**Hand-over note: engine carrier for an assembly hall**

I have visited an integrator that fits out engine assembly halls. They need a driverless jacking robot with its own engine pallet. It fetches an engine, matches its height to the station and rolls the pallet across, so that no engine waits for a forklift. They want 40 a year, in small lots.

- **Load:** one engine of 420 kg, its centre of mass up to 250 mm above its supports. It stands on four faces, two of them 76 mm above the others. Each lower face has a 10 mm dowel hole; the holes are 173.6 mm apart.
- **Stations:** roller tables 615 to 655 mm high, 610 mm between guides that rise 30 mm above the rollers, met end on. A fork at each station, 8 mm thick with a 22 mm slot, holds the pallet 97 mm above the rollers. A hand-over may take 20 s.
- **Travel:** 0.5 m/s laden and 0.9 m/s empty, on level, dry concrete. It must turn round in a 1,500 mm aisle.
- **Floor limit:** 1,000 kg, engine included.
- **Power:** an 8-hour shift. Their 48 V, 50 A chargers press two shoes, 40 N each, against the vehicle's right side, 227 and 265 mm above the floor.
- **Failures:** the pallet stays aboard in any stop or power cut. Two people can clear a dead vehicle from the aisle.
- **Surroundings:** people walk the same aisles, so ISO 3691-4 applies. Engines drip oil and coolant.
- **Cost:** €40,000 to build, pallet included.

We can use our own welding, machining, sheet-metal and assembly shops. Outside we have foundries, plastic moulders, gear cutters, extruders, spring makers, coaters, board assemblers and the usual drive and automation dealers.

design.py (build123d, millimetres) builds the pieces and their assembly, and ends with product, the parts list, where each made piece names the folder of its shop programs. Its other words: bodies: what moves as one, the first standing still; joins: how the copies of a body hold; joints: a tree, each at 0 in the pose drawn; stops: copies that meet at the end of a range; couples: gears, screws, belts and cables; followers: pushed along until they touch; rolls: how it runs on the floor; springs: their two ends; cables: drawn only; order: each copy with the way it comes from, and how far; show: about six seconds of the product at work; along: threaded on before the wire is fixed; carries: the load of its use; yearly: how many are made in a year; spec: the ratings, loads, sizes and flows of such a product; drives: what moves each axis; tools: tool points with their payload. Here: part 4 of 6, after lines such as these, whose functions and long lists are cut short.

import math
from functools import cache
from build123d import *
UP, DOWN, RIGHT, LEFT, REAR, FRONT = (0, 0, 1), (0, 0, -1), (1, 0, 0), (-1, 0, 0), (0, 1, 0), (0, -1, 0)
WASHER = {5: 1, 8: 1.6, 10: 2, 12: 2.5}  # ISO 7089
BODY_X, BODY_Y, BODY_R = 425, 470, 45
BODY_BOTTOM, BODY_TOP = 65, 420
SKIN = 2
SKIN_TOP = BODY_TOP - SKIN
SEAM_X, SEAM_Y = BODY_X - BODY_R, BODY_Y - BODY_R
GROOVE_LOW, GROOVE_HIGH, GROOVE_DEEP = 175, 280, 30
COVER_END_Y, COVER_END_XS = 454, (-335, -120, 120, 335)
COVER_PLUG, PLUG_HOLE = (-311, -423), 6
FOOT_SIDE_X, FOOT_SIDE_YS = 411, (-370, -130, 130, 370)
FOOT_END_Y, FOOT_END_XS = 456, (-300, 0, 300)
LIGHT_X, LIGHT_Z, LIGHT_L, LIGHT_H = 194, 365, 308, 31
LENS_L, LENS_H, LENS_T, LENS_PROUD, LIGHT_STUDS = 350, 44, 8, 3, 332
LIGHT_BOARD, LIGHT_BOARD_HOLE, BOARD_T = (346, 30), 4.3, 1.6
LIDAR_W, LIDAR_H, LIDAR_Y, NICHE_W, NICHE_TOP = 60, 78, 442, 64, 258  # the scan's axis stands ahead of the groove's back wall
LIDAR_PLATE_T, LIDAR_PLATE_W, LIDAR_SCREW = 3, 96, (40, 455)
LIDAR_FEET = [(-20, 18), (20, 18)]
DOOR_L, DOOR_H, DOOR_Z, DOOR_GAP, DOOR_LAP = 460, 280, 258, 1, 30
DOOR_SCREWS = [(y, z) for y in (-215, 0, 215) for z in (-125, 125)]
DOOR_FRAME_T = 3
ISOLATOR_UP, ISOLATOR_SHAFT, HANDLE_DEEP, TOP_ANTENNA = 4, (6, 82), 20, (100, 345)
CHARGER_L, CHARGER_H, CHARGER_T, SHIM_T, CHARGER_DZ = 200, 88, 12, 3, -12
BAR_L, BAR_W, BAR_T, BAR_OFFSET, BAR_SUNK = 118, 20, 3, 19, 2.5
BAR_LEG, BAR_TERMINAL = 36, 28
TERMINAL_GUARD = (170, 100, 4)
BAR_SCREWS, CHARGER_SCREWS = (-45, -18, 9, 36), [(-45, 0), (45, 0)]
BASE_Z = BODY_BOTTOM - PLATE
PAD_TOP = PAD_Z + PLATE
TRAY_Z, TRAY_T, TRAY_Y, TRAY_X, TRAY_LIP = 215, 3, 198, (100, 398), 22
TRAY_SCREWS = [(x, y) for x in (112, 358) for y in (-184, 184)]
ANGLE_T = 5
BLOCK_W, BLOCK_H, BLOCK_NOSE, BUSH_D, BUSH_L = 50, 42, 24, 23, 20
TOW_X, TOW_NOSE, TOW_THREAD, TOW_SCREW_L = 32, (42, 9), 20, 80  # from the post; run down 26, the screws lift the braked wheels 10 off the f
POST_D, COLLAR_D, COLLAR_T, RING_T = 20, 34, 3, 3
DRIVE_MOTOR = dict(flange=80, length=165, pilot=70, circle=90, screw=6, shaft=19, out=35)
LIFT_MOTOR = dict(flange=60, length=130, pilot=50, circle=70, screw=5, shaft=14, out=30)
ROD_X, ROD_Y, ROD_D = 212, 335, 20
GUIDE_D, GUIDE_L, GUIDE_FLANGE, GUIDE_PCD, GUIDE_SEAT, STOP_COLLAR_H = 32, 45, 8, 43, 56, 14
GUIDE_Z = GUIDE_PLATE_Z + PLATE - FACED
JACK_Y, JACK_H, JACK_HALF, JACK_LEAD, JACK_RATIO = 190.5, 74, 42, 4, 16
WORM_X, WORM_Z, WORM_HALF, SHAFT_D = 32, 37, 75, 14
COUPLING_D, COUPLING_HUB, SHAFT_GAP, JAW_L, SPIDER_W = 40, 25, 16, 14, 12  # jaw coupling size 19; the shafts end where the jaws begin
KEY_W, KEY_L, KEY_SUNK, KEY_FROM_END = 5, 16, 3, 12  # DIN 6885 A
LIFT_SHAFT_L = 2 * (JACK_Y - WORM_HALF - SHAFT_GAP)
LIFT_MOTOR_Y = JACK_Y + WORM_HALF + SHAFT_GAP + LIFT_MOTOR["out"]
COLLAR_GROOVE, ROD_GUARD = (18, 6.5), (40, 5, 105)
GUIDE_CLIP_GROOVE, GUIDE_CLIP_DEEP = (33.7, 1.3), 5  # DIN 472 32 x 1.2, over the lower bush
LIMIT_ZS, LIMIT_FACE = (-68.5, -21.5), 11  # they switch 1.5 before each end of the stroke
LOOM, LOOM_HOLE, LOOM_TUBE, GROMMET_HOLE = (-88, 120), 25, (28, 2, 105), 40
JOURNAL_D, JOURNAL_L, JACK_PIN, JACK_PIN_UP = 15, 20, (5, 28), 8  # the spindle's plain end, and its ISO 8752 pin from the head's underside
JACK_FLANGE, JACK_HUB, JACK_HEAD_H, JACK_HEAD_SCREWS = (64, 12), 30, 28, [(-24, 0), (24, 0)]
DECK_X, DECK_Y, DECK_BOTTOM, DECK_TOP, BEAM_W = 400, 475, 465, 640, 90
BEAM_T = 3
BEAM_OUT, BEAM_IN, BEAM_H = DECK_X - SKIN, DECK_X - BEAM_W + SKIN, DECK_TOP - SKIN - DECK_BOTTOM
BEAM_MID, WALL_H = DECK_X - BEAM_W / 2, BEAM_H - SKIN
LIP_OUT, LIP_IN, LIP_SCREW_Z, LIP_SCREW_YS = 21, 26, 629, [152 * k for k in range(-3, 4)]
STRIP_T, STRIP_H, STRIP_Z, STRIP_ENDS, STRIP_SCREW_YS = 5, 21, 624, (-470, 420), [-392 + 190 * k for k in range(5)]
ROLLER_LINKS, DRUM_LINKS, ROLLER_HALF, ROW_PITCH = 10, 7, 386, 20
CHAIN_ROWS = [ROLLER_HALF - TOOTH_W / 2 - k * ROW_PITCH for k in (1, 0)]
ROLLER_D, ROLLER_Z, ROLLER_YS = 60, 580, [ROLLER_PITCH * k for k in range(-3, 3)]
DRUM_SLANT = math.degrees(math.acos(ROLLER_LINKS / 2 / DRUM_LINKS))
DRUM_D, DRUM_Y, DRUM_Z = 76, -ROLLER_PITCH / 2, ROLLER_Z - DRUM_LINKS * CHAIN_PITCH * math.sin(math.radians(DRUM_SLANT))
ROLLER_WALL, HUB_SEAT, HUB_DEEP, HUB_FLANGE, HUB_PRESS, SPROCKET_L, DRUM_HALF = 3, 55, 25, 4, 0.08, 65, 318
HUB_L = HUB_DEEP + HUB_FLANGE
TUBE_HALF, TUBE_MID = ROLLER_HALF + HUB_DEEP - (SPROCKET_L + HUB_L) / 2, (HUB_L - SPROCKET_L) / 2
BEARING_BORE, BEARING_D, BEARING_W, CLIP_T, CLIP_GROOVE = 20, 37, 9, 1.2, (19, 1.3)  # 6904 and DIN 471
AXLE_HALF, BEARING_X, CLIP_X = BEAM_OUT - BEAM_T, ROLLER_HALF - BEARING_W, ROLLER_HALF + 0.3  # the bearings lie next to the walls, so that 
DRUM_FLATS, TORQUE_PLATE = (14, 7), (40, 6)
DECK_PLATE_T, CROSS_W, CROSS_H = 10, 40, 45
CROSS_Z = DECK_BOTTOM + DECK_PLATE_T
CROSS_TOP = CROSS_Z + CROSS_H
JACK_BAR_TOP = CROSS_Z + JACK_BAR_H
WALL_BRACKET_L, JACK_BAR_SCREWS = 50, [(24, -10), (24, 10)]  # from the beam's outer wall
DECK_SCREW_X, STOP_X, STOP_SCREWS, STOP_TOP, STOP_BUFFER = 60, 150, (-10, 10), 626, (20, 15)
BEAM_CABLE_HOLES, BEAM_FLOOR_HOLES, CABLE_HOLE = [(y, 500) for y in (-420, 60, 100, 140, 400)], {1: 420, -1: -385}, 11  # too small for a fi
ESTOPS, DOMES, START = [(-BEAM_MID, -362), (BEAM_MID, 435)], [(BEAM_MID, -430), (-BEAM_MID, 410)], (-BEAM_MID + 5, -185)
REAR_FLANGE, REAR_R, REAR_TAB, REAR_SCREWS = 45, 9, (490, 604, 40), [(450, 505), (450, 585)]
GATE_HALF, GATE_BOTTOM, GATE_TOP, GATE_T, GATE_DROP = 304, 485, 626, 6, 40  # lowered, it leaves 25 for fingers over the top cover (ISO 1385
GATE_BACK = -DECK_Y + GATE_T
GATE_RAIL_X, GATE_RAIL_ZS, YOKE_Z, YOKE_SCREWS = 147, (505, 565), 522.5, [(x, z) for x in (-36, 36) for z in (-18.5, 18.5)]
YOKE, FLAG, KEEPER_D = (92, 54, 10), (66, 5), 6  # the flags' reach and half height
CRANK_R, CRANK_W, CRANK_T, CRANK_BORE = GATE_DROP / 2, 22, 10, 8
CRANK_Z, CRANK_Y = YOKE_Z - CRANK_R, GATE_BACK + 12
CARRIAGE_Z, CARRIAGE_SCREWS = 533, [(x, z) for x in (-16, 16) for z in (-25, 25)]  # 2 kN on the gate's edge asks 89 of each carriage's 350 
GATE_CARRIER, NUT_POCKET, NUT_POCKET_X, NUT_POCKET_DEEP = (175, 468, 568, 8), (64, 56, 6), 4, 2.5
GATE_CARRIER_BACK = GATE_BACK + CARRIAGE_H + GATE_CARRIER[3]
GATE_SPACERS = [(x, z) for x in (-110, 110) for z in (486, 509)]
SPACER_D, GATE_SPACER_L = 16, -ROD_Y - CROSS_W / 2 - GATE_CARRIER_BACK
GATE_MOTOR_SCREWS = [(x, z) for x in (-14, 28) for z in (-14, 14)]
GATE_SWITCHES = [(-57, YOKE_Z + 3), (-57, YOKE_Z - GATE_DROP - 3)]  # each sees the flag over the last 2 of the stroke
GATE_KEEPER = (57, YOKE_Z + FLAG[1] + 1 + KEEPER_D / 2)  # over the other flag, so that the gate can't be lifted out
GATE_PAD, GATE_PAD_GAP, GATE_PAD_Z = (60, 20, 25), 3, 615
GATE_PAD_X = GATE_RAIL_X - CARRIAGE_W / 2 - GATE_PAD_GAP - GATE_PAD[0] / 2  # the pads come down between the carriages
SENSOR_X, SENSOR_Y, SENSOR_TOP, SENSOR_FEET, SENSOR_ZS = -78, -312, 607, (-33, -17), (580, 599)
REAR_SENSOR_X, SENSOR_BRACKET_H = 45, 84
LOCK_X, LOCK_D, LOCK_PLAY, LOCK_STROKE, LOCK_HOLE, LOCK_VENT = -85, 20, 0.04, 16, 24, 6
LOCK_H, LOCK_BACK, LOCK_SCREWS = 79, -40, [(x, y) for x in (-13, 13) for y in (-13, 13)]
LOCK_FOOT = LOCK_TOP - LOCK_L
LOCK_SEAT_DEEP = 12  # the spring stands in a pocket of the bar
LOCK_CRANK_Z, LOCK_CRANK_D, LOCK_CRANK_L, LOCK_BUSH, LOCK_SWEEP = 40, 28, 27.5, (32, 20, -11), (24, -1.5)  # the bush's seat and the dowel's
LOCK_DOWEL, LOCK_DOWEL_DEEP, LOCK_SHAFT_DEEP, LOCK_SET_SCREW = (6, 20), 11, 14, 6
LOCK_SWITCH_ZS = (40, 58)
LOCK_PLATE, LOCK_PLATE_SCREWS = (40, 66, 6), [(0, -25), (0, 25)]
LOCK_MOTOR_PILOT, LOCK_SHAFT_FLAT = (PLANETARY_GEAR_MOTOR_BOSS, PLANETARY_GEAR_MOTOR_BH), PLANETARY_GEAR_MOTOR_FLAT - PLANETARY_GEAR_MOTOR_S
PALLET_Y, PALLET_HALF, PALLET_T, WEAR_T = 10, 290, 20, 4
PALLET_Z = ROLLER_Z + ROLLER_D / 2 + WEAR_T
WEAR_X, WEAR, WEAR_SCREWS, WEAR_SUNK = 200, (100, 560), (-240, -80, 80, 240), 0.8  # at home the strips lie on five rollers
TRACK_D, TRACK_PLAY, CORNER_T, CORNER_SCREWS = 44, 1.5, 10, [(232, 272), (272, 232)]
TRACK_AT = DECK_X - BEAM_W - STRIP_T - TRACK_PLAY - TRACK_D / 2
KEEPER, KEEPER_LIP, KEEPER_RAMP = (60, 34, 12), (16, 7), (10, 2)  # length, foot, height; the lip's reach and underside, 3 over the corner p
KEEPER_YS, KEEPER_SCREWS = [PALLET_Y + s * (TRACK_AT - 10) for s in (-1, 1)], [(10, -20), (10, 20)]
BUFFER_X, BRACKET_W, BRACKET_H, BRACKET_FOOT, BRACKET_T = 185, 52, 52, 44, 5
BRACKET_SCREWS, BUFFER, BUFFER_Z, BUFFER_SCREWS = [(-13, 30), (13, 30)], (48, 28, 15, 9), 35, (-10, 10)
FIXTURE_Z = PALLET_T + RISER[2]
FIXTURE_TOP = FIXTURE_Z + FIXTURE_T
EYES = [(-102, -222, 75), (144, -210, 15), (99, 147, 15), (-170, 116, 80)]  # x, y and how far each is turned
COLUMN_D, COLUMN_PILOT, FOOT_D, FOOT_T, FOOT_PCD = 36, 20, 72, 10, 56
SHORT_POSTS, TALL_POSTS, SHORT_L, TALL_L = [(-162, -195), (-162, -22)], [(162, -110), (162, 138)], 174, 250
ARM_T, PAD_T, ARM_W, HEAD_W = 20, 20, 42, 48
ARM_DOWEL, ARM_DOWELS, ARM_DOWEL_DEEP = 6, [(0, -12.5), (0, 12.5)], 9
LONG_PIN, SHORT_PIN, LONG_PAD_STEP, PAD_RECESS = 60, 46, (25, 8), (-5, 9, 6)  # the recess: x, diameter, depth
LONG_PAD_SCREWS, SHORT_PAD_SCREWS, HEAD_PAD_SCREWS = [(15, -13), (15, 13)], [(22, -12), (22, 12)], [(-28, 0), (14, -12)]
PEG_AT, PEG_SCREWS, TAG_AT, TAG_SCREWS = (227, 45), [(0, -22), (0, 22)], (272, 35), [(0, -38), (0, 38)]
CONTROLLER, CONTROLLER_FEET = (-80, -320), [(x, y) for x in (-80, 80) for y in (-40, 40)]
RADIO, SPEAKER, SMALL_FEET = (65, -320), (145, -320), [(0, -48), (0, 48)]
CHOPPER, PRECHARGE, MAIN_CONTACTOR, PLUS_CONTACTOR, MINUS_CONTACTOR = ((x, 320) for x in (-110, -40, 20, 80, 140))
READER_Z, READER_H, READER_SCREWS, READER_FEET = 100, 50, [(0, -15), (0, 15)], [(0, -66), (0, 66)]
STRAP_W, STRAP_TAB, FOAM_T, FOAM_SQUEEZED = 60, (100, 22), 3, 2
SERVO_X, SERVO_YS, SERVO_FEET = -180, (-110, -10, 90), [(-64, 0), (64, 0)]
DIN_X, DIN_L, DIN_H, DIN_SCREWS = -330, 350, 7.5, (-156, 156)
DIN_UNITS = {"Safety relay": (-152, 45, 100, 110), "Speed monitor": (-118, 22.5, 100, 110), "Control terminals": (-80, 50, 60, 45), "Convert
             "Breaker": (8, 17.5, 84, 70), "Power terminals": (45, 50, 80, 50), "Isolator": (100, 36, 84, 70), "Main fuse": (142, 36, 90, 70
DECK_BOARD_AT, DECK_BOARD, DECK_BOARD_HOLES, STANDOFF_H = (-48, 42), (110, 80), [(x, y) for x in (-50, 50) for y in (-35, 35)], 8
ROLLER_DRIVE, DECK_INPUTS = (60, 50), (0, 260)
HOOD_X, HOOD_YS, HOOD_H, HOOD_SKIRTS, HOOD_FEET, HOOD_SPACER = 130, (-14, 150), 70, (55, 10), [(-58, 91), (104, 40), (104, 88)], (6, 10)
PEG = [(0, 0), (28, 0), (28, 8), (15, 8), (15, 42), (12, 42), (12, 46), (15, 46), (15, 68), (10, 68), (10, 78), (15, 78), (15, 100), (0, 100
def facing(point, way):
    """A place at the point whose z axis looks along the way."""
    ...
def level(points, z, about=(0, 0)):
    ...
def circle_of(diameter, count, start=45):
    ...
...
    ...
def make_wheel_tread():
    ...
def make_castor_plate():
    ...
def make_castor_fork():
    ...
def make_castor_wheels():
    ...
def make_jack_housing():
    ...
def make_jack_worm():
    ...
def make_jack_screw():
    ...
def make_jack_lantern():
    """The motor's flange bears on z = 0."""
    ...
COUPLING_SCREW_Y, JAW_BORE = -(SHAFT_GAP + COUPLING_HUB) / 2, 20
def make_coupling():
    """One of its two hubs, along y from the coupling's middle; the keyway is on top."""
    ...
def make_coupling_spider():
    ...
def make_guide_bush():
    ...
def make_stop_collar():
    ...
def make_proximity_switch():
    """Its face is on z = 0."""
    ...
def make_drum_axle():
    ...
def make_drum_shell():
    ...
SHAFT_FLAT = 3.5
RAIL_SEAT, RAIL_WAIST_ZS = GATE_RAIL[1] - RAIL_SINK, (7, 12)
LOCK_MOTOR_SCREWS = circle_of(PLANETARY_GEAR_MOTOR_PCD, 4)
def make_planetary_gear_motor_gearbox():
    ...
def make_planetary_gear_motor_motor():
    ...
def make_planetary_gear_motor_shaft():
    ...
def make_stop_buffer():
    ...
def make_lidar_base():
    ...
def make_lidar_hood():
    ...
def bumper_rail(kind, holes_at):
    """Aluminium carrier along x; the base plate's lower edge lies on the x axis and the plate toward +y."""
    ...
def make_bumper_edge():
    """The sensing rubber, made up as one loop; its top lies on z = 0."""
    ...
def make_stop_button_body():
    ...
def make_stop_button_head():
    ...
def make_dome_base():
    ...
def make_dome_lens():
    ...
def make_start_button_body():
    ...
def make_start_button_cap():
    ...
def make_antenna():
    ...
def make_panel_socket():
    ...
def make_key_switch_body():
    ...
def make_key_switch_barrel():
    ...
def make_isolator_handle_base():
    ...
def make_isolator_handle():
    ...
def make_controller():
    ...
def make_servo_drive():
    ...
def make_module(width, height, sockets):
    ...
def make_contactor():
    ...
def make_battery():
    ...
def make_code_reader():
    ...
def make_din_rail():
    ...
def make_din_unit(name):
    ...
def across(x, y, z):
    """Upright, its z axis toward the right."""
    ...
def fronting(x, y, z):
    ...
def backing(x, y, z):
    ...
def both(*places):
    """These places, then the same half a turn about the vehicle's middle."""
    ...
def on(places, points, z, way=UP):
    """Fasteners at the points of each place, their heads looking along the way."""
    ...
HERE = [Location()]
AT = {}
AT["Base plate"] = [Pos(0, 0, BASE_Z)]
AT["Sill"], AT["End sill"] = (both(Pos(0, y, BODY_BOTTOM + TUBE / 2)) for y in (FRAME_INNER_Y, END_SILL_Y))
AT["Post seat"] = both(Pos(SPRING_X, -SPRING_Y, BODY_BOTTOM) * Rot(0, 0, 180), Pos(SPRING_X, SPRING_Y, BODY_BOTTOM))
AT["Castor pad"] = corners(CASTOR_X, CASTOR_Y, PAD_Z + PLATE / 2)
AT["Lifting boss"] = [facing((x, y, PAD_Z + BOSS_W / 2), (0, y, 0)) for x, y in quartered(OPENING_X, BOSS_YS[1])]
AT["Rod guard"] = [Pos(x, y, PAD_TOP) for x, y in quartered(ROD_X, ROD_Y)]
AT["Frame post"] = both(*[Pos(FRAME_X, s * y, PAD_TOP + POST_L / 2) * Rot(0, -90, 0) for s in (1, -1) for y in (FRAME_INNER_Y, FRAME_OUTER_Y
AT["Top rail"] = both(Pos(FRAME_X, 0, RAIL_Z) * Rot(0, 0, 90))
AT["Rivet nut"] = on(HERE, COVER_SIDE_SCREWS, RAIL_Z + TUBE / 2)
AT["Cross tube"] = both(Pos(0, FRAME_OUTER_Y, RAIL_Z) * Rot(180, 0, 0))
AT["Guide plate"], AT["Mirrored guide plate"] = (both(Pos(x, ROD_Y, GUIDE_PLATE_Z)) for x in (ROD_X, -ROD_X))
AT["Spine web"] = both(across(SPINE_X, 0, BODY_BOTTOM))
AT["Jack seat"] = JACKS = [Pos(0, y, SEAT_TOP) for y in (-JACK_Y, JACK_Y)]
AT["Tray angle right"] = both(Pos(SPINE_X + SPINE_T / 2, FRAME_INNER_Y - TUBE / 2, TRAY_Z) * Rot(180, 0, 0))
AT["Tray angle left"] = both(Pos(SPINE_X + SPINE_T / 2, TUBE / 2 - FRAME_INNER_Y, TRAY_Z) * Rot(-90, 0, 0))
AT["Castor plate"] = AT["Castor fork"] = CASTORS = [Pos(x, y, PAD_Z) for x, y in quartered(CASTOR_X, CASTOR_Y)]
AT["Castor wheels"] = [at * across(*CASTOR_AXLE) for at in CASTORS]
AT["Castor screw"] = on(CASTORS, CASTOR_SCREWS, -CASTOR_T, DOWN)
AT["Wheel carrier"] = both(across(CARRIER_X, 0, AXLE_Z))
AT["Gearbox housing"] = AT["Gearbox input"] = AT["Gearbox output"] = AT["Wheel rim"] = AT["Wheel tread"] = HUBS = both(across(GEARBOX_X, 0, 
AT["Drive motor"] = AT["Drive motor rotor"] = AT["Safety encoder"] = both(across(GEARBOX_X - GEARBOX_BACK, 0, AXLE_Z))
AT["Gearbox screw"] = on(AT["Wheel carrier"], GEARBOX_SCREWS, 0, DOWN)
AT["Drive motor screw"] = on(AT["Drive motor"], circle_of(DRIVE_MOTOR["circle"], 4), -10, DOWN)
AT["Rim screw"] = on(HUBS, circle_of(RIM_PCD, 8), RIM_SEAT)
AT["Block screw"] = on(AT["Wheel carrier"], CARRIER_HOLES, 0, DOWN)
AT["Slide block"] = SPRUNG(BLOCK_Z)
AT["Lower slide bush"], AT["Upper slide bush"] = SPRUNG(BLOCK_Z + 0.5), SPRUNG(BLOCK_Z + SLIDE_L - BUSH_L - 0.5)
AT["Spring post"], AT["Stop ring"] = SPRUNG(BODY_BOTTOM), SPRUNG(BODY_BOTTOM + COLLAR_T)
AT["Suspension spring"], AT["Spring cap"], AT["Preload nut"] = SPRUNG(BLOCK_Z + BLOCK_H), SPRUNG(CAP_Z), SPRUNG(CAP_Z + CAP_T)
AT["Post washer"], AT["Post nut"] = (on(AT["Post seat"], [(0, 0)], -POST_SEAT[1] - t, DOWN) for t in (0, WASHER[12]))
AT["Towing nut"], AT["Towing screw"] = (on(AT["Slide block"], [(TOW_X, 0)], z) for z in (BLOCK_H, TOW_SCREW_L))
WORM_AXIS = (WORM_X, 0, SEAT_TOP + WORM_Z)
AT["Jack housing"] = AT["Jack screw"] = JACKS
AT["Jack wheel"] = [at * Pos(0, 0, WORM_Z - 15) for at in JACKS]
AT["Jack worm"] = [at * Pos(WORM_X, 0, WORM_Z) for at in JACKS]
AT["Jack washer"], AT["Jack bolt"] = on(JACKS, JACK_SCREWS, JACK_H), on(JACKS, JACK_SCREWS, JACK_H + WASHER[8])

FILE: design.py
AT["Jack lantern"] = AT["Lift motor"] = AT["Lift motor rotor"] = [fronting(WORM_X, LIFT_MOTOR_Y, WORM_AXIS[2])]
AT["Lift motor screw"] = on(AT["Lift motor"], circle_of(LIFT_MOTOR["circle"], 4), -10, DOWN)
AT["Lift shaft"] = [Pos(*WORM_AXIS)]
AT["Lift key"] = [Pos(WORM_X, y, WORM_AXIS[2] + SHAFT_D / 2 - KEY_SUNK) * Rot(0, 0, 90) for y in LIFT_KEYS]
AT["Coupling spider"] = [Pos(WORM_X, y, WORM_AXIS[2]) for y in (-(LIFT_SHAFT_L + SHAFT_GAP) / 2, (LIFT_SHAFT_L + SHAFT_GAP) / 2, JACK_Y + WORM_HALF + SHAFT_GAP / 2)]
AT["Coupling"] = [at * hub for at in AT["Coupling spider"] for hub in both(Location())]
AT["Coupling screw"] = on(AT["Coupling"], [(SHAFT_D / 2 + 12, COUPLING_SCREW_Y)], 0, RIGHT)
AT["Jack head"] = [Pos(0, y, DECK_BOTTOM - JACK_HEAD_H) for y in (-JACK_Y, JACK_Y)]
AT["Jack pin"] = on(AT["Jack head"], [(0, -JACK_PIN[1] / 2)], JACK_PIN_UP, FRONT)
AT["Lift limit switch"] = [JACKS[0] * facing((0, -LIMIT_FACE, z), FRONT) for z in LIMIT_ZS]
AT["Limit switch nut"] = [JACKS[0] * facing((0, -16, z), FRONT) for z in LIMIT_ZS]
RODS = lambda z: [Pos(x, y, z) for x, y in quartered(ROD_X, ROD_Y)]
GUIDE_CLIP_Z = PAD_TOP + ROD_GUARD[2] - GUIDE_CLIP_DEEP
AT["Guide bush"], AT["Lower guide bush"], AT["Guide circlip"], AT["Guide rod"] = RODS(GUIDE_Z), RODS(GUIDE_CLIP_Z - GUIDE_L), RODS(GUIDE_CLIP_Z), RODS(PAD_TOP)
AT["Guide bush screw"] = on(AT["Guide bush"], circle_of(GUIDE_PCD, 4), 3)
AT["Stop collar"] = RODS(COLLAR_Z)
AT["Collar screw"] = on(AT["Stop collar"], [(COLLAR_GROOVE[0] / 2 + 6, 0)], STOP_COLLAR_H / 2, RIGHT)

TRAY_TOP = TRAY_Z + TRAY_T
for name, spot in (("Controller", CONTROLLER), ("Radio", RADIO), ("Speaker", SPEAKER), ("Brake chopper", CHOPPER), ("Precharge module", PRECHARGE)):
    AT[name] = [Pos(*spot, BODY_BOTTOM)]
AT["Contactor"] = [Pos(*spot, BODY_BOTTOM) for spot in CONTACTORS]
AT["Unit screw"] = on(AT["Controller"], CONTROLLER_FEET, 3) + on(AT["Radio"] + AT["Speaker"] + AT["Brake chopper"] + AT["Precharge module"] + AT["Contactor"], SMALL_FEET, 3)
AT["Reader bracket"], AT["Code reader"] = [Pos(0, 0, BODY_BOTTOM)], [Pos(0, 0, READER_Z)]
AT["Reader screw"], AT["Reader bracket screw"] = on(AT["Code reader"], READER_SCREWS, READER_H + SKIN), on(AT["Reader bracket"], READER_FEET, SKIN)
AT["Battery tray"], AT["Electrical tray"] = both(Pos(0, 0, TRAY_Z))[:1], both(Pos(0, 0, TRAY_Z))[1:]
AT["Battery"] = [Pos(0, 0, TRAY_TOP)]
AT["Battery strap"] = [Pos(x, 0, TRAY_TOP) * Rot(0, 0, turn) for (x, _), turn in zip(TRAY_SCREWS[::2], (180, 0))]
AT["Strap pad"] = [at * Pos(0, 0, STRAP_H - FOAM_T) for at in AT["Battery strap"]]
AT["Tray clinch nut"] = on(HERE, TRAY_FEET, TRAY_Z, DOWN)
AT["Strap screw"], AT["Tray screw"] = on(AT["Battery tray"], TRAY_SCREWS, TRAY_T + SKIN), on(AT["Electrical tray"], TRAY_SCREWS, TRAY_T)
AT["Wheel drive"], AT["Lift drive"] = [Pos(SERVO_X, y, TRAY_TOP) for y in SERVO_YS[:2]], [Pos(SERVO_X, SERVO_YS[2], TRAY_TOP)]
AT["Drive screw"] = on(AT["Wheel drive"] + AT["Lift drive"], SERVO_FEET, 3)
AT["DIN rail"] = [Pos(DIN_X, 0, TRAY_TOP)]
AT["DIN rail screw"] = on(AT["DIN rail"], [(0, y) for y in DIN_SCREWS], 1)
for name, (y, *_) in DIN_UNITS.items():
    AT[name] = [Pos(DIN_X, y, TRAY_TOP)]

AT["Side panel"] = both(Pos(BODY_X, 0, 0))
CORNERED = lambda z: both(Pos(SEAM_X, SEAM_Y, z), Pos(SEAM_X, -SEAM_Y, z) * Rot(0, 0, -90))
AT["Upper corner"], AT["Lower corner"] = CORNERED(GROOVE_HIGH), CORNERED(BODY_BOTTOM)
AT["Corner cap"] = CORNERED(GROOVE_HIGH) + CORNERED(GROOVE_LOW - SKIN)
AT["Groove wall"] = both(*[Pos(SEAM_X + BODY_R / 2 - 0.1, s * (SEAM_Y + (BODY_R - GROOVE_DEEP) / 2), (GROOVE_LOW + GROOVE_HIGH) / 2)
                           * Rot(0, 0, -s * GROOVE_SLANT) * Rot(90, 0, 0) for s in (1, -1)])
AT["Door frame"] = both(across(BODY_X - SKIN - DOOR_FRAME_T, 0, DOOR_Z))
DOORS = both(across(BODY_X - SKIN, 0, DOOR_Z))
AT["Battery door"], AT["Electrical door"], AT["Door screw"] = DOORS[:1], DOORS[1:], on(DOORS, DOOR_SCREWS, SKIN)
AT["Door clinch nut"] = on(AT["Door frame"], DOOR_SCREWS, 0, DOWN)
AT["Side clinch nut"] = on(both(*HERE), [(FOOT_SIDE_X, y) for y in FOOT_SIDE_YS], BODY_BOTTOM + SKIN)
AT["Charging shim"] = [DOORS[0] * Pos(0, CHARGER_DZ, SKIN)]
AT["Charging block"] = [AT["Charging shim"][0] * Pos(0, 0, SHIM_T)]
AT["Charging bar"] = [AT["Charging block"][0] * at for at in both(Pos(0, BAR_OFFSET, CHARGER_T - BAR_SUNK + BAR_T))]
AT["Charging bar screw"] = on(AT["Charging bar"], [(x, 0) for x in BAR_SCREWS], 0)
AT["Cable lug"] = LUGS = [Location(Plane((at * Pos(BAR_L / 2, 0, -BAR_TERMINAL)).position, DOWN, way)) for at, way in zip(AT["Charging bar"], (REAR, FRONT))]
AT["Terminal screw"], AT["Terminal nut"] = on(LUGS, [(0, 0)], RING_TERMINAL_BARE_T), on(LUGS, [(0, 0)], -BAR_T, DOWN)
AT["Charging block screw"] = on(AT["Charging block"], CHARGER_SCREWS, CHARGER_T - 5)
AT["Guard standoff"] = on(AT["Charging shim"], CHARGER_SCREWS, -SKIN, DOWN)
AT["Terminal guard"] = [AT["Charging shim"][0] * Pos(0, 0, -SKIN - HEXAGON_STANDOFF_L) * Rot(180, 0, 0)]
AT["Guard screw"] = on(AT["Terminal guard"], CHARGER_SCREWS, TERMINAL_GUARD[2])
ON_DOOR = lambda *names: [DOORS[1] * Pos(*CONTROLS[name], SKIN) for name in names]
AT["Antenna"], AT["Service socket"], AT["Charger socket"] = ON_DOOR("antenna") + [Pos(*TOP_ANTENNA, BODY_TOP)], ON_DOOR("service"), ON_DOOR("charger")
AT["Key switch body"] = AT["Key switch barrel"] = ON_DOOR("power key", "brake key")
AT["Isolator handle base"] = AT["Isolator handle"] = ON_DOOR("isolator")
AT["Control nut"] = on(ON_DOOR(*CONTROLS) + AT["Antenna"][1:], [(0, 0)], -SKIN, DOWN)
AT["End panel"] = both(Pos(0, -BODY_Y, 0))
AT["End clinch nut"] = both(*on(HERE, [(x, -FOOT_END_Y) for x in FOOT_END_XS], BODY_BOTTOM + SKIN))
AT["Cover clinch nut"] = both(*on(HERE, [(x, -COVER_END_Y) for x in COVER_END_XS], SKIN_TOP - SKIN, DOWN))
LIDAR_SCREWS = [(s * LIDAR_SCREW[0], -LIDAR_SCREW[1]) for s in (-1, 1)]
AT["Lidar clinch nut"] = both(*on(HERE, LIDAR_SCREWS, GROOVE_LOW - SKIN, DOWN))
AT["Lidar plate screw"] = both(*on(HERE, LIDAR_SCREWS, GROOVE_LOW + LIDAR_PLATE_T))
AT["Lidar plate"] = both(Pos(0, -LIDAR_Y, GROOVE_LOW))
AT["Lidar base"] = AT["Lidar hood"] = both(Pos(0, -LIDAR_Y, GROOVE_LOW + LIDAR_PLATE_T))
AT["Lidar screw"] = on(AT["Lidar plate"], LIDAR_FEET, 0, DOWN)
AT["Light lens"] = LIGHTS = both(*[fronting(x, SKIN - BODY_Y, LIGHT_Z) for x in (-LIGHT_X, LIGHT_X)])
AT["Light board"] = [at * Pos(0, 0, -LENS_T - BOARD_T) for at in LIGHTS]
AT["Light stud"], AT["Light nut"] = on(LIGHTS, LIGHT_HOLES, 0, DOWN), on(LIGHTS, LIGHT_HOLES, -LENS_T - BOARD_T, DOWN)
AT["Bumper side rail"], AT["Bumper end rail"] = both(Pos(BODY_X, 0, BASE_Z) * Rot(0, 0, 90)), both(Pos(0, -BODY_Y, BASE_Z))
AT["Bumper edge"] = [Pos(0, 0, BODY_BOTTOM)]
AT["Skin screw"] = on(HERE, SKIN_FEET, BASE_Z - 3, DOWN)
AT["Top cover"], AT["Grommet"], AT["Cover plug"] = [Pos(0, 0, SKIN_TOP)], [Pos(*LOOM, BODY_TOP)], [Pos(*COVER_PLUG, BODY_TOP)]
AT["Jack wiper"] = [Pos(0, y, BODY_TOP) for y in (-JACK_Y, JACK_Y)]
AT["Cover side screw"], AT["Cover end screw"] = on(HERE, COVER_SIDE_SCREWS, BODY_TOP), on(HERE, COVER_END_SCREWS, BODY_TOP)

AT["Deck base"] = [Pos(0, 0, DECK_BOTTOM)]
AT["Front cross bar"], AT["Rear cross bar"] = [Pos(0, -ROD_Y, CROSS_Z)], [Pos(0, ROD_Y, CROSS_Z)]
AT["Deck dowel"] = both(Pos(0, -ROD_Y, DECK_BOTTOM + 1))
AT["Deck base screw"] = on(HERE, quartered(DECK_SCREW_X, ROD_Y), DECK_BOTTOM, DOWN)
AT["Jack bar"] = [Pos(0, y, CROSS_Z) for y in (-JACK_Y, JACK_Y)]
AT["Deck washer"], AT["Deck bolt"] = RODS(CROSS_TOP), RODS(CROSS_TOP + WASHER[12])
AT["Jack head washer"], AT["Jack head screw"] = on(HERE, JACK_FEET, JACK_BAR_TOP), on(HERE, JACK_FEET, JACK_BAR_TOP + WASHER[8])
AT["Wall bracket"] = both(*[Location(Plane((AXLE_HALF, y, JACK_BAR_TOP + ANGLE_T), FRONT, DOWN)) for y in (-JACK_Y, JACK_Y)])
AT["Jack bar screw"] = on(AT["Wall bracket"], [(y, x) for x, y in JACK_BAR_SCREWS], 0, DOWN)
AT["Loom gland"] = [Pos(*LOOM, CROSS_Z)]
AT["Loom tube"] = AT["Tube bush"] = [Pos(*LOOM, DECK_BOTTOM - LOOM_TUBE[2])]
LOCK = Pos(LOCK_X, -JACK_Y, JACK_BAR_TOP)
AT["Lock housing"], AT["Lock spring"] = [LOCK], [LOCK * Pos(0, 0, -LOCK_SEAT_DEEP)]
AT["Lock pin"], AT["Lock screw"] = [LOCK * Pos(0, 0, LOCK_FOOT)], on(HERE, LOCK_FEET, DECK_BOTTOM, DOWN)
AT["Lock gearbox"] = AT["Lock motor"] = AT["Lock motor shaft"] = AT["Lock motor plate"] = [LOCK * across(LOCK_BACK - LOCK_PLATE[2], 0, LOCK_CRANK_Z)]
AT["Lock motor screw"], AT["Lock plate screw"] = on(AT["Lock motor"], LOCK_MOTOR_SCREWS, LOCK_PLATE[2] - 0.2), on(AT["Lock motor"], LOCK_PLATE_SCREWS, 0, DOWN)
AT["Lock bush"], AT["Lock crank"] = ([LOCK * across(x, 0, LOCK_CRANK_Z)] for x in (LOCK_BUSH[2] - LOCK_BUSH[1], LOCK_BACK + 1))
AT["Lock dowel"] = on(AT["Lock crank"], [(0, LOCK_STROKE / 2)], LOCK_CRANK_L - LOCK_DOWEL_DEEP)
AT["Lock crank screw"] = on(AT["Lock crank"], [(LOCK_SHAFT_FLAT + 10, 0)], LOCK_SET_SCREW, RIGHT)
AT["Lock switch"], AT["Lock switch nut"] = ([LOCK * across(x, 0, z) for z in LOCK_SWITCH_ZS] for x in (LOCK_D / 2 + 1, CROSS_W / 2))
AT["Stop block"] = [Pos(x, ROD_Y, CROSS_TOP) for x in (-STOP_X, STOP_X)]
AT["Stop block screw"] = on(HERE, STOP_FEET, DECK_BOTTOM, DOWN)
AT["Stop buffer"] = on(AT["Stop block"], [(0, -CROSS_W / 2)], STOP_H - STOP_BUFFER[0] / 2, FRONT)
AT["Right beam"], AT["Left beam"] = [Pos(BEAM_OUT, 0, DECK_BOTTOM)], [Pos(-BEAM_OUT, 0, DECK_BOTTOM)]
AT["Beam wall"] = [across(x, 0, DECK_BOTTOM) for x in (BEAM_IN, -BEAM_IN - BEAM_T)]
AT["Beam cap"] = both(fronting(BEAM_MID, BEAM_T - DECK_Y, DECK_BOTTOM), backing(BEAM_MID, DECK_Y - BEAM_T, DECK_BOTTOM))
SIDED = lambda x, points, way=1: [facing((s * x, y, z), (s * way, 0, 0)) for s in (1, -1) for y, z in points]
AT["Snap bush"] = SIDED(BEAM_IN, BEAM_CABLE_HOLES, -1) + [facing((s * BEAM_MID, y, DECK_BOTTOM), DOWN) for s, y in BEAM_FLOOR_HOLES.items()]
AT["Beam clinch nut"] = SIDED(BEAM_OUT - BEAM_T, [(y, LIP_SCREW_Z) for y in LIP_NUT_YS], -1)
AT["Strip clinch nut"], AT["Wall clinch nut"] = SIDED(BEAM_IN + BEAM_T, [(y, STRIP_Z) for y in STRIP_WALL_YS]), SIDED(BEAM_IN + BEAM_T, REAR_SCREWS)
AT["Lip clinch nut"] = SIDED(BEAM_IN, [(y, STRIP_Z) for y in STRIP_LIP_YS])
AT["Cross bar screw"] = SIDED(BEAM_OUT, CROSS_ENDS)

AT["Axle washer"], AT["Axle screw"] = SIDED(BEAM_OUT, AXLES), SIDED(BEAM_OUT + WASHER[10], AXLES)
ROLLERS = AXLES[:-1]
AT["Roller tube"], AT["Roller axle"] = ([across(x, y, z) for y, z in ROLLERS] for x in (TUBE_MID, 0))
AT["Sprocket hub"] = [across(ROLLER_HALF - SPROCKET_L, y, z) for y, z in ROLLERS]
AT["Roller hub"] = [facing((HUB_L - ROLLER_HALF, y, z), LEFT) for y, z in ROLLERS]
AT["Bearing inner ring"] = AT["Bearing outer ring"] = SIDED(BEARING_X, ROLLERS)
AT["Circlip"] = SIDED(CLIP_X + CLIP_GROOVE[1] - CLIP_T, ROLLERS)
AT["Drum motor axle"] = AT["Drum motor shell"] = [across(0, DRUM_Y, DRUM_Z)]
AT["Torque plate"] = [across(x, DRUM_Y, DRUM_Z) for x in (AXLE_HALF - TORQUE_PLATE[1], -AXLE_HALF)]
AT["Roller rail"] = [across(x, y, ROLLER_Z) for x in (AXLE_HALF - BEAM_T, -AXLE_HALF) for y in ROLLER_YS[1::3]]
CHAIN_RUNS = [(0, 0), (1, 1), (3, 0), (4, 1)]  # first roller and row of each level chain
AT["Roller chain"] = [across(CHAIN_ROWS[row], *ROLLERS[k]) for k, row in CHAIN_RUNS]
AT["Drum chain"] = [across(CHAIN_ROWS[0], *ROLLERS[2]), across(CHAIN_ROWS[1], *ROLLERS[3]) * Rot(0, 180, 0)]
AT["Rear panel"], AT["Rear panel screw"] = [Pos(0, DECK_Y, 0)], SIDED(BEAM_IN - BEAM_T, REAR_SCREWS, -1)
AT["Right beam cover"], AT["Left beam cover"] = [Pos(BEAM_MID, 0, DECK_TOP)], [Pos(-BEAM_MID, 0, DECK_TOP)]
AT["Beam cover screw"] = SIDED(DECK_X, [(y, LIP_SCREW_Z) for y in LIP_SCREW_YS])
AT["Guide strip"] = [across(DECK_X - BEAM_W, 0, STRIP_Z) * Rot(180, 0, 0), across(BEAM_W - DECK_X, 0, STRIP_Z)]
AT["Guide strip screw"] = SIDED(DECK_X - BEAM_W - STRIP_T, [(y, STRIP_Z) for y in STRIP_SCREW_YS], -1)
AT["Pallet keeper"] = [Pos(s * (DECK_X - BEAM_W), y, DECK_TOP) * Rot(0, 0, 90 - 90 * s) for s in (1, -1) for y in KEEPER_YS]
AT["Keeper clinch nut"], AT["Keeper screw"] = on(AT["Pallet keeper"], KEEPER_SCREWS, -SKIN, DOWN), on(AT["Pallet keeper"], KEEPER_SCREWS, KEEPER[2])
AT["Stop button body"] = AT["Stop button head"] = [Pos(*p, DECK_TOP) for p in ESTOPS]
AT["Dome lamp base"] = AT["Dome lamp lens"] = [Pos(*p, DECK_TOP) for p in DOMES]
AT["Start button body"] = AT["Start button cap"] = [Pos(*START, DECK_TOP)]
AT["Panel nut"] = on(HERE, [ESTOPS[1], DOMES[0], ESTOPS[0], DOMES[1], START], DECK_TOP - SKIN, DOWN)

AT["Gate"], AT["Gate yoke"] = [fronting(0, GATE_BACK, 0)], [backing(0, GATE_BACK, YOKE_Z)]
AT["Yoke screw"] = on(AT["Gate"], level(YOKE_SCREWS, 0, (0, YOKE_Z)), GATE_T)
AT["Gate rail"] = [backing(x, GATE_BACK, 0) for x in (-GATE_RAIL_X, GATE_RAIL_X)]
AT["Gate rail screw"] = on(AT["Gate rail"], [(0, z) for z in GATE_RAIL_ZS], RAIL_SEAT)
AT["Gate carriage"] = [at * Pos(0, CARRIAGE_Z) for at in AT["Gate rail"]]
AT["Gate carrier"] = [fronting(0, GATE_CARRIER_BACK, 0)]
AT["Carriage washer"], AT["Carriage screw"] = (on(AT["Gate carrier"], CARRIAGE_HOLES, -t, DOWN) for t in (0, WASHER[5]))
AT["Gate motor"] = AT["Gate motor shaft"] = [fronting(0, GATE_CARRIER_BACK, CRANK_Z)]
AT["Gate motor screw"] = on(AT["Gate motor"], GATE_MOTOR_SCREWS, GATE_CARRIER[3] - NUT_POCKET_DEEP)
AT["Gate crank"], AT["Cam follower"] = [fronting(0, CRANK_Y + CRANK_T, CRANK_Z)], [fronting(0, CRANK_Y, YOKE_Z)]
AT["Follower nut"] = on(AT["Cam follower"], [(0, 0)], -CRANK_T, DOWN)
AT["Gate keeper"] = on(AT["Gate carrier"], [GATE_KEEPER], 0)
AT["Gate pad"] = [backing(x, GATE_BACK, GATE_PAD_Z) for x in (-GATE_PAD_X, GATE_PAD_X)]
AT["Crank screw"] = [facing((SHAFT_FLAT + 8, CRANK_Y + CRANK_T / 2, CRANK_Z), RIGHT)]
AT["Gate switch"] = [facing((x, GATE_BACK + YOKE[2] + 1, z), REAR) for x, z in GATE_SWITCHES]
AT["Gate switch nut"] = on(AT["Gate carrier"], GATE_SWITCHES, GATE_CARRIER[3])
AT["Gate spacer"] = on(AT["Gate carrier"], GATE_SPACERS, 0, DOWN)
AT["Gate washer"], AT["Gate bolt"] = (on(AT["Gate carrier"], GATE_SPACERS, -GATE_SPACER_L - CROSS_W - t, DOWN) for t in (0, WASHER[8]))
AT["Pallet sensor"] = SENSORS = [Pos(SENSOR_X, SENSOR_Y, CROSS_TOP), Pos(REAR_SENSOR_X, JACK_Y, CROSS_TOP) * Rot(0, 0, 90)]
AT["Sensor bracket"] = [SENSORS[0], Pos(0, 0, JACK_BAR_TOP - CROSS_TOP) * SENSORS[1]]
AT["Sensor screw"] = [at * facing((0, -SKIN, z - CROSS_TOP), FRONT) for at in SENSORS for z in SENSOR_ZS]
AT["Sensor bracket screw"] = on(AT["Sensor bracket"], [(0, y) for y in SENSOR_FEET], SKIN)
AT["Deck board"] = [Pos(*DECK_BOARD_AT, CROSS_Z + STANDOFF_H)]
AT["Board standoff"], AT["Board screw"] = on(AT["Deck board"], DECK_BOARD_HOLES, -STANDOFF_H), on(AT["Deck board"], DECK_BOARD_HOLES, BOARD_T)
AT["Roller drive"], AT["Deck input module"] = [Pos(*ROLLER_DRIVE, CROSS_Z)], [Pos(*DECK_INPUTS, CROSS_Z) * Rot(0, 0, 90)]
AT["Deck unit screw"] = on(AT["Roller drive"] + AT["Deck input module"], SMALL_FEET, 3)
AT["Hood spacer"], AT["Drip hood"] = on(HERE, HOOD_FEET, CROSS_Z), [Pos(0, 0, CROSS_Z + HOOD_H)]
AT["Hood screw"] = on(AT["Drip hood"], HOOD_FEET, SKIN)

AT["Pallet base"] = PALLET = [Pos(0, PALLET_Y, PALLET_Z)]
QUARTERS = [PALLET[0] * Rot(0, 0, 90 * k) for k in range(4)]
AT["Wear strip"] = [PALLET[0] * Pos(x, 0, 0) * Rot(180, 0, 0) for x in (-WEAR_X, WEAR_X)]
AT["Wear strip screw"] = on(PALLET, WEAR_FEET, WEAR_SUNK - WEAR_T, DOWN)
AT["Corner plate"] = AT["Track roller stud"] = AT["Track roller ring"] = [at * Pos(TRACK_AT, TRACK_AT, PALLET_T) for at in QUARTERS]
AT["Track roller nut"] = on(AT["Corner plate"], [(0, 0)], CORNER_T)
AT["Corner plate screw"] = on(QUARTERS, CORNER_SCREWS, PALLET_T + CORNER_T)
AT["Buffer bracket"] = [at * Pos(x, -PALLET_HALF, PALLET_T) for at in QUARTERS for x in (-BUFFER_X, BUFFER_X)]
AT["Bracket screw"] = on(AT["Buffer bracket"], BRACKET_SCREWS, BRACKET_T)
AT["Buffer"] = [at * fronting(0, 0, BUFFER_Z) for at in AT["Buffer bracket"]]
AT["Buffer screw"] = on(AT["Buffer"], [(x, 0) for x in BUFFER_SCREWS], BUFFER_SEAT)
STANDING = lambda points, z: [PALLET[0] * Pos(p[0], p[1], z) for p in points]
AT["Riser"] = [at * Rot(0, 0, turn) for at, turn in zip(STANDING(LOCATORS, PALLET_T), (0, 180))]
AT["Fixture plate"], AT["Locating bush"] = STANDING([(0, 0)], FIXTURE_Z), STANDING(LOCATORS, FIXTURE_TOP)
AT["Locating dowel"], AT["Diamond dowel"] = STANDING(LOCATORS[:1], PALLET_T), STANDING(LOCATORS[1:], PALLET_T)
AT["Fixture cap screw"], AT["Fixture button screw"] = STANDING(FIXTURE_CAPS, FIXTURE_TOP), STANDING(FIXTURE_BUTTONS, FIXTURE_TOP)
AT["Eye bolt"] = [at * Rot(0, 0, eye[2]) for at, eye in zip(STANDING(EYES, FIXTURE_TOP), EYES)]
FOOT_TOP = FIXTURE_TOP + FOOT_T
AT["Post foot"], AT["Foot screw"], AT["Foot dowel"] = STANDING(COLUMNS, FIXTURE_TOP), STANDING(FOOT_SCREWS, FOOT_TOP), STANDING(FOOT_DOWELS, FIXTURE_TOP - FOOT_T)
AT["Short post"], AT["Tall post"] = STANDING(SHORT_POSTS, FOOT_TOP), STANDING(TALL_POSTS, FOOT_TOP)
ARMS = STANDING(SHORT_POSTS, FOOT_TOP + SHORT_L) + STANDING(TALL_POSTS, FOOT_TOP + TALL_L)
AT["Arm dowel"] = on(ARMS, ARM_DOWELS, -8)
PADS = [at * Pos(0, 0, ARM_T) for at in ARMS]
AT["Long arm"], AT["Short arm"], AT["Head plate"] = ARMS[:1], ARMS[1:2], ARMS[2:]
AT["Step pad"], AT["Flat pad"], AT["Crowned pad"], AT["Arm screw"] = PADS[:1], PADS[1:2], PADS[2:], PADS
AT["Pad screw"] = on(PADS[:1], LONG_PAD_SCREWS, PAD_SEAT) + on(PADS[1:2], SHORT_PAD_SCREWS, PAD_SEAT) + on(PADS[2:], HEAD_PAD_SCREWS, PAD_SEAT)
ROUND_PIN, DIAMOND_PIN = PADS[0] * Pos(LONG_PIN, 0, 0), PADS[1] * Pos(SHORT_PIN, 0, 0)
AT["Engine pin"], AT["Diamond pin"] = [ROUND_PIN], [DIAMOND_PIN * Rot(0, 0, Vector(REAR).get_angle(DIAMOND_PIN.position - ROUND_PIN.position))]
AT["Locating peg"], AT["Data tag"] = STANDING([PEG_AT], PALLET_T), STANDING([TAG_AT], PALLET_T)
AT["Peg screw"], AT["Tag screw"] = on(AT["Locating peg"], PEG_SCREWS, PEG[2][1]), on(AT["Data tag"], TAG_SCREWS, 6)

# Every screw is set with medium threadlocker, but for those in plastics and those under a nylon-insert nut.
FASTENERS = {
    "Castor screw": "ISO4762 M8x16", "Gearbox screw": "ISO4762 M6x20", "Drive motor screw": "ISO4762 M6x20", "Rim screw": "ISO4762 M6x50",
    "Block screw": "ISO4762 M8x25", "Preload nut": "ISO10511 M12", "Post nut": "ISO10511 M12", "Jack washer": "ISO7089 M8", "Jack bolt": "ISO4762 M8x90",
    "Lift motor screw": "ISO4762 M5x20", "Coupling screw": "ISO4026 M5x12", "Guide bush screw": "ISO4762 M5x12", "Collar screw": "ISO4026 M6x6",
    "Unit screw": "ISO4762 M5x10", "Reader screw": "ISO4762 M4x8", "Reader bracket screw": "ISO4762 M5x10", "Strap screw": "ISO4762 M5x10",
    "Tray screw": "ISO4762 M5x8", "Tray clinch nut": "CLINCH M5", "Drive screw": "ISO4762 M5x8", "DIN rail screw": "ISO7380 M5x6", "Door screw": "ISO7380 M5x8",
    "Door clinch nut": "CLINCH M5", "Side clinch nut": "CLINCH M5", "End clinch nut": "CLINCH M5", "Cover clinch nut": "CLINCH M5", "Lidar clinch nut": "CLINCH M4",
    "Charging bar screw": "ISO10642 M3x10", "Charging block screw": "ISO4762 M4x20", "Guard screw": "ISO10642 M4x10", "Terminal screw": "ISO4762 M6x16",
    "Terminal nut": "ISO10511 M6", "Lidar plate screw": "ISO4762 M4x8", "Lidar screw": "ISO10642 M4x10", "Light nut": "ISO10511 M4", "Skin screw": "ISO7380 M5x16",
    "Cover side screw": "ISO7380 M5x16", "Cover end screw": "ISO7380 M5x8", "Deck dowel": "ISO2338 10x24", "Deck base screw": "ISO4762 M8x25",
    "Deck washer": "ISO7089 M12", "Deck bolt": "ISO4762 M12x75", "Jack bar screw": "ISO4762 M8x20", "Beam clinch nut": "CLINCH M4", "Strip clinch nut": "CLINCH M4",
    "Wall clinch nut": "CLINCH M5", "Stop block screw": "ISO4762 M8x70", "Cross bar screw": "ISO7380 M8x20", "Axle washer": "ISO7089 M10",
    "Axle screw": "ISO4762 M10x25", "Rear panel screw": "ISO7380 M5x8", "Beam cover screw": "ISO7380 M4x8", "Guide strip screw": "ISO10642 M4x12",
    "Yoke screw": "ISO7380 M5x12", "Gate rail screw": "ISO4762 M5x14", "Carriage screw": "ISO4762 M5x14", "Gate motor screw": "ISO10642 M4x12",
    "Gate switch nut": "ISO4035 M8x1", "Limit switch nut": "ISO4035 M8x1", "Crank screw": "ISO4026 M4x8", "Gate washer": "ISO7089 M8", "Gate bolt": "ISO4762 M8x130",
    "Sensor screw": "ISO4762 M3x8", "Sensor bracket screw": "ISO4762 M5x12", "Board screw": "ISO4762 M3x6", "Deck unit screw": "ISO4762 M5x10",
    "Wear strip screw": "ISO10642 M4x12", "Track roller nut": "ISO10511 M10", "Corner plate screw": "ISO10642 M6x20", "Bracket screw": "ISO4762 M6x16",
    "Buffer screw": "ISO4762 M5x12", "Fixture cap screw": "ISO4762 M10x40", "Fixture button screw": "ISO7380 M10x40",
    "Foot screw": "ISO4762 M8x25", "Arm dowel": "ISO2338 6x16", "Arm screw": "ISO10642 M10x35", "Pad screw": "ISO4762 M5x16",
    "Peg screw": "ISO4762 M6x20", "Tag screw": "ISO4762 M5x16", "Lock screw": "ISO4762 M6x70", "Lock motor screw": "ISO10642 M3x12", "Lock plate screw": "ISO4762 M5x16",
    "Follower nut": "ISO4032 M6", "Gate keeper": "ISO2338 6x35", "Hood screw": "ISO4762 M5x80", "Lock crank screw": "ISO4026 M4x10", "Lock switch nut": "ISO4035 M8x1",
    "Post washer": "ISO7089 M12", "Towing screw": f"ISO4017 M8x{TOW_SCREW_L}", "Towing nut": "ISO4032 M8", "Jack head washer": "ISO7089 M8", "Jack head screw": "ISO4762 M8x70",
    "Lip clinch nut": "CLINCH M4", "Carriage washer": "ISO7089 M5", "Foot dowel": "ISO2338 6x20",
    "Keeper clinch nut": "CLINCH M5", "Keeper screw": "ISO7380 M5x16",
}


def copies(name, piece=None):
    piece = make_fastener(FASTENERS[name]) if piece is None else piece
    return [at * piece for at in AT[name]]


if __name__ == "__main__":
    assembly = Compound(children=[
        *copies("Base plate", make_base_plate()),  # Base plate
        *copies("Sill", make_sill()),  # Sill
        *copies("End sill", make_end_sill()),  # End sill
        *copies("Post seat", make_post_seat()),  # Post seat
        *copies("Castor pad", make_castor_pad()),  # Castor pad
        *copies("Lifting boss", make_lifting_boss()),  # Lifting boss
        *copies("Rod guard", make_rod_guard()),  # Rod guard
        *copies("Frame post", make_frame_post()),  # Frame post
        *copies("Top rail", make_top_rail()),  # Top rail
        *copies("Rivet nut", make_rivet_nut_nut()),  # Rivet nut
        *copies("Cross tube", make_cross_tube()),  # Cross tube
        *copies("Guide plate", make_guide_plate()),  # Guide plate
        *copies("Mirrored guide plate", make_mirrored_guide_plate()),  # Mirrored guide plate
        *copies("Spine web", make_spine_web()),  # Spine web
        *copies("Jack seat", make_jack_seat()),  # Jack seat
        *copies("Tray angle right", make_tray_angle_right()),  # Tray angle right
        *copies("Tray angle left", make_tray_angle_left()),  # Tray angle left
        *copies("Castor plate", make_castor_plate()),  # Castor plate
        *copies("Castor fork", make_castor_fork()),  # Castor fork

        *copies("Castor wheels", make_castor_wheels()),  # Castor wheels
        *copies("Castor screw"),  # Castor screw
        *copies("Wheel carrier", make_wheel_carrier()),  # Wheel carrier
        *copies("Gearbox housing", make_gearbox_housing()),  # Gearbox housing
        *copies("Gearbox input", make_gearbox_input()),  # Gearbox input
        *copies("Gearbox output", make_gearbox_output()),  # Gearbox output
        *copies("Wheel rim", make_wheel_rim()),  # Wheel rim
        *copies("Wheel tread", make_wheel_tread()),  # Wheel tread
        *copies("Drive motor", servo_case(**DRIVE_MOTOR)),  # Drive motor
        *copies("Drive motor rotor", servo_rotor(**DRIVE_MOTOR)),  # Drive motor rotor
        *copies("Safety encoder", make_safety_encoder()),  # Safety encoder
        *copies("Gearbox screw"),  # Gearbox screw
        *copies("Drive motor screw"),  # Drive motor screw
        *copies("Rim screw"),  # Rim screw
        *copies("Block screw"),  # Block screw
        *copies("Slide block", make_slide_block()),  # Slide block
        *copies("Lower slide bush", make_ring(POST_D + 0.03, BUSH_D, BUSH_L)),  # Lower slide bush
        *copies("Upper slide bush", make_ring(POST_D + 0.03, BUSH_D, BUSH_L)),  # Upper slide bush
        *copies("Spring post", make_spring_post()),  # Spring post
        *copies("Stop ring", make_stop_ring()),  # Stop ring
        *copies("Suspension spring", make_suspension_spring()),  # Suspension spring
        *copies("Spring cap", make_spring_cap()),  # Spring cap
        *copies("Preload nut"),  # Preload nut
        *copies("Post nut"),  # Post nut
        *copies("Post washer"),  # Post washer
        *copies("Towing screw"),  # Towing screw
        *copies("Towing nut"),  # Towing nut
        *copies("Jack housing", make_jack_housing()),  # Jack housing
        *copies("Jack screw", make_jack_screw()),  # Jack screw
        *copies("Jack wheel", make_ring(20.1, 41, 30)),  # Jack wheel
        *copies("Jack worm", make_jack_worm()),  # Jack worm
        *copies("Jack washer"),  # Jack washer
        *copies("Jack bolt"),  # Jack bolt
        *copies("Jack lantern", make_jack_lantern()),  # Jack lantern
        *copies("Jack head", make_jack_head()),  # Jack head
        *copies("Jack pin", make_jack_pin()),  # Jack pin
        *copies("Lift motor", servo_case(**LIFT_MOTOR)),  # Lift motor
        *copies("Lift motor rotor", servo_rotor(**LIFT_MOTOR)),  # Lift motor rotor
        *copies("Lift motor screw"),  # Lift motor screw
        *copies("Lift shaft", make_lift_shaft()),  # Lift shaft
        *copies("Lift key", make_parallel_key_key()),  # Lift key
        *copies("Coupling", make_coupling()),  # Coupling
        *copies("Coupling spider", make_coupling_spider()),  # Coupling spider
        *copies("Coupling screw"),  # Coupling screw
        *copies("Lift limit switch", make_proximity_switch()),  # Lift limit switch
        *copies("Limit switch nut"),  # Limit switch nut
        *copies("Guide bush", make_guide_bush()),  # Guide bush
        *copies("Lower guide bush", make_ring(ROD_D, GUIDE_D, GUIDE_L)),  # Lower guide bush
        *copies("Guide circlip", make_internal_circlip_ring()),  # Guide circlip
        *copies("Guide rod", make_guide_rod()),  # Guide rod
        *copies("Guide bush screw"),  # Guide bush screw
        *copies("Stop collar", make_stop_collar()),  # Stop collar
        *copies("Collar screw"),  # Collar screw
        *copies("Controller", make_controller()),  # Controller
        *copies("Radio", make_module(70, 28, [(-20, 0), (20, -25), (20, 25)])),  # Radio
        *copies("Speaker", make_module(60, 50, [(0, 0)])),  # Speaker
        *copies("Brake chopper", make_module(70, 45, [(0, 0)])),  # Brake chopper
        *copies("Precharge module", make_module(40, 30, [(0, -25), (0, 0), (0, 25)])),  # Precharge module
        *copies("Contactor", make_contactor()),  # Contactor
        *copies("Unit screw"),  # Unit screw
        *copies("Reader bracket", make_reader_bracket()),  # Reader bracket
        *copies("Code reader", make_code_reader()),  # Code reader
        *copies("Reader screw"),  # Reader screw
        *copies("Reader bracket screw"),  # Reader bracket screw
        *copies("Battery tray", make_battery_tray()),  # Battery tray
        *copies("Electrical tray", make_electrical_tray()),  # Electrical tray
        *copies("Battery", make_battery()),  # Battery
        *copies("Battery strap", make_battery_strap()),  # Battery strap
        *copies("Strap pad", make_strap_pad()),  # Strap pad
        *copies("Tray clinch nut"),  # Tray clinch nut
        *copies("Strap screw"),  # Strap screw
        *copies("Tray screw"),  # Tray screw
        *copies("Wheel drive", make_servo_drive()),  # Wheel drive
        *copies("Lift drive", make_servo_drive()),  # Lift drive
        *copies("Drive screw"),  # Drive screw
        *copies("DIN rail", make_din_rail()),  # DIN rail
        *copies("DIN rail screw"),  # DIN rail screw
        *copies("Safety relay", make_din_unit("Safety relay")),  # Safety relay
        *copies("Speed monitor", make_din_unit("Speed monitor")),  # Speed monitor
        *copies("Control terminals", make_din_unit("Control terminals")),  # Control terminals
        *copies("Converter", make_din_unit("Converter")),  # Converter
        *copies("Breaker", make_din_unit("Breaker")),  # Breaker
        *copies("Power terminals", make_din_unit("Power terminals")),  # Power terminals
        *copies("Isolator", make_din_unit("Isolator")),  # Isolator
        *copies("Main fuse", make_din_unit("Main fuse")),  # Main fuse
        *copies("Side panel", make_side_panel()),  # Side panel
        *copies("Upper corner", make_upper_corner()),  # Upper corner
        *copies("Lower corner", make_lower_corner()),  # Lower corner
        *copies("Corner cap", make_corner_cap()),  # Corner cap
        *copies("Groove wall", make_groove_wall()),  # Groove wall
        *copies("Door frame", make_door_frame()),  # Door frame
        *copies("Battery door", make_battery_door()),  # Battery door
        *copies("Electrical door", make_electrical_door()),  # Electrical door
        *copies("Door screw"),  # Door screw
        *copies("Door clinch nut"),  # Door clinch nut
        *copies("Side clinch nut"),  # Side clinch nut
        *copies("Charging shim", make_charging_shim()),  # Charging shim
        *copies("Charging block", make_charging_block()),  # Charging block
        *copies("Charging bar", make_charging_bar()),  # Charging bar
        *copies("Charging bar screw"),  # Charging bar screw
        *copies("Cable lug", make_ring_terminal_bare_lug()),  # Cable lug
        *copies("Terminal screw"),  # Terminal screw
        *copies("Terminal nut"),  # Terminal nut
        *copies("Charging block screw"),  # Charging block screw
        *copies("Guard standoff", make_hexagon_standoff_standoff()),  # Guard standoff
        *copies("Terminal guard", make_terminal_guard()),  # Terminal guard
        *copies("Guard screw"),  # Guard screw
        *copies("Antenna", make_antenna()),  # Antenna
        *copies("Service socket", make_panel_socket()),  # Service socket
        *copies("Charger socket", make_panel_socket()),  # Charger socket
        *copies("Key switch body", make_key_switch_body()),  # Key switch body
        *copies("Key switch barrel", make_key_switch_barrel()),  # Key switch barrel
        *copies("Isolator handle base", make_isolator_handle_base()),  # Isolator handle base
        *copies("Isolator handle", make_isolator_handle()),  # Isolator handle
        *copies("Control nut", make_ring(22, 29, 6)),  # Control nut
        *copies("End panel", make_end_panel()),  # End panel
        *copies("End clinch nut"),  # End clinch nut
        *copies("Cover clinch nut"),  # Cover clinch nut
        *copies("Lidar clinch nut"),  # Lidar clinch nut
        *copies("Lidar plate screw"),  # Lidar plate screw
        *copies("Lidar plate", make_lidar_plate()),  # Lidar plate
        *copies("Lidar base", make_lidar_base()),  # Lidar base
        *copies("Lidar hood", make_lidar_hood()),  # Lidar hood
        *copies("Lidar screw"),  # Lidar screw
        *copies("Light lens", make_light_lens()),  # Light lens
        *copies("Light board", make_light_board()),  # Light board
        *copies("Light stud", make_weld_stud()),  # Light stud
        *copies("Light nut"),  # Light nut
        *copies("Bumper side rail", bumper_rail("side", FOOT_SIDE_YS)),  # Bumper side rail
        *copies("Bumper end rail", bumper_rail("end", FOOT_END_XS)),  # Bumper end rail
        *copies("Bumper edge", make_bumper_edge()),  # Bumper edge
        *copies("Skin screw"),  # Skin screw
        *copies("Top cover", make_top_cover()),  # Top cover
        *copies("Grommet", make_rubber_grommet_grommet()),  # Grommet
        *copies("Cover plug", make_cover_plug()),  # Cover plug
        *copies("Jack wiper", make_jack_wiper()),  # Jack wiper
        *copies("Cover side screw"),  # Cover side screw
        *copies("Cover end screw"),  # Cover end screw
        *copies("Deck base", make_deck_base()),  # Deck base
        *copies("Front cross bar", make_front_cross_bar()),  # Front cross bar
        *copies("Rear cross bar", make_rear_cross_bar()),  # Rear cross bar
        *copies("Deck dowel"),  # Deck dowel
        *copies("Deck base screw"),  # Deck base screw
        *copies("Jack bar", make_jack_bar()),  # Jack bar
        *copies("Deck washer"),  # Deck washer
        *copies("Deck bolt"),  # Deck bolt
        *copies("Jack head washer"),  # Jack head washer
        *copies("Jack head screw"),  # Jack head screw
        *copies("Wall bracket", make_wall_bracket()),  # Wall bracket
        *copies("Jack bar screw"),  # Jack bar screw
        *copies("Loom gland", make_loom_gland()),  # Loom gland
        *copies("Loom tube", make_loom_tube()),  # Loom tube
        *copies("Tube bush", make_tube_bush()),  # Tube bush
        *copies("Lock housing", make_lock_housing()),  # Lock housing
        *copies("Lock screw"),  # Lock screw
        *copies("Lock spring", make_lock_spring()),  # Lock spring
        *copies("Lock pin", make_lock_pin()),  # Lock pin
        *copies("Lock bush", make_ring(LOCK_CRANK_D + 0.02, *LOCK_BUSH[:2])),  # Lock bush
        *copies("Lock crank", make_lock_crank()),  # Lock crank
        *copies("Lock dowel", turned(chamfered_bar(*LOCK_DOWEL, 0.3))),  # Lock dowel
        *copies("Lock crank screw"),  # Lock crank screw
        *copies("Lock motor plate", make_lock_motor_plate()),  # Lock motor plate
        *copies("Lock gearbox", make_planetary_gear_motor_gearbox()),  # Lock gearbox
        *copies("Lock motor", make_planetary_gear_motor_motor()),  # Lock motor
        *copies("Lock motor shaft", make_planetary_gear_motor_shaft()),  # Lock motor shaft
        *copies("Lock motor screw"),  # Lock motor screw
        *copies("Lock plate screw"),  # Lock plate screw
        *copies("Lock switch", make_proximity_switch()),  # Lock switch
        *copies("Lock switch nut"),  # Lock switch nut
        *copies("Stop block", make_stop_block()),  # Stop block
        *copies("Stop block screw"),  # Stop block screw
        *copies("Stop buffer", make_stop_buffer()),  # Stop buffer
        *copies("Right beam", make_right_beam()),  # Right beam
        *copies("Left beam", make_left_beam()),  # Left beam
        *copies("Beam wall", make_beam_wall()),  # Beam wall
        *copies("Beam cap", make_beam_cap()),  # Beam cap
        *copies("Snap bush", make_snap_bush()),  # Snap bush
        *copies("Beam clinch nut"),  # Beam clinch nut
        *copies("Strip clinch nut"),  # Strip clinch nut
        *copies("Lip clinch nut"),  # Lip clinch nut
        *copies("Wall clinch nut"),  # Wall clinch nut
        *copies("Cross bar screw"),  # Cross bar screw
        *copies("Axle washer"),  # Axle washer
        *copies("Axle screw"),  # Axle screw
        *copies("Roller tube", make_roller_tube()),  # Roller tube
        *copies("Roller axle", make_roller_axle()),  # Roller axle
        *copies("Sprocket hub", make_sprocket_hub()),  # Sprocket hub
        *copies("Roller hub", make_roller_hub()),  # Roller hub
        *copies("Bearing inner ring", make_ring(BEARING_BORE, 28, BEARING_W)),  # Bearing inner ring
        *copies("Bearing outer ring", make_ring(28.1, BEARING_D, BEARING_W)),  # Bearing outer ring
        *copies("Circlip", make_external_circlip_ring()),  # Circlip
        *copies("Drum motor axle", make_drum_axle()),  # Drum motor axle
        *copies("Drum motor shell", make_drum_shell()),  # Drum motor shell
        *copies("Torque plate", make_torque_plate()),  # Torque plate
        *copies("Roller rail", make_roller_rail()),  # Roller rail
        *copies("Roller chain", make_chain(ROLLER_LINKS, 0)),  # Roller chain
        *copies("Drum chain", make_chain(DRUM_LINKS, -DRUM_SLANT)),  # Drum chain
        *copies("Rear panel", make_rear_panel()),  # Rear panel
        *copies("Rear panel screw"),  # Rear panel screw
        *copies("Right beam cover", make_right_beam_cover()),  # Right beam cover
        *copies("Left beam cover", make_left_beam_cover()),  # Left beam cover
        *copies("Beam cover screw"),  # Beam cover screw
        *copies("Guide strip", make_guide_strip()),  # Guide strip
        *copies("Guide strip screw"),  # Guide strip screw
        *copies("Pallet keeper", make_pallet_keeper()),  # Pallet keeper
        *copies("Keeper clinch nut"),  # Keeper clinch nut
        *copies("Keeper screw"),  # Keeper screw
        *copies("Stop button body", make_stop_button_body()),  # Stop button body
        *copies("Stop button head", make_stop_button_head()),  # Stop button head
        *copies("Dome lamp base", make_dome_base()),  # Dome lamp base
        *copies("Dome lamp lens", make_dome_lens()),  # Dome lamp lens
        *copies("Start button body", make_start_button_body()),  # Start button body
        *copies("Start button cap", make_start_button_cap()),  # Start button cap
        *copies("Panel nut", make_ring(22, 29, 6)),  # Panel nut
        *copies("Gate", make_gate()),  # Gate
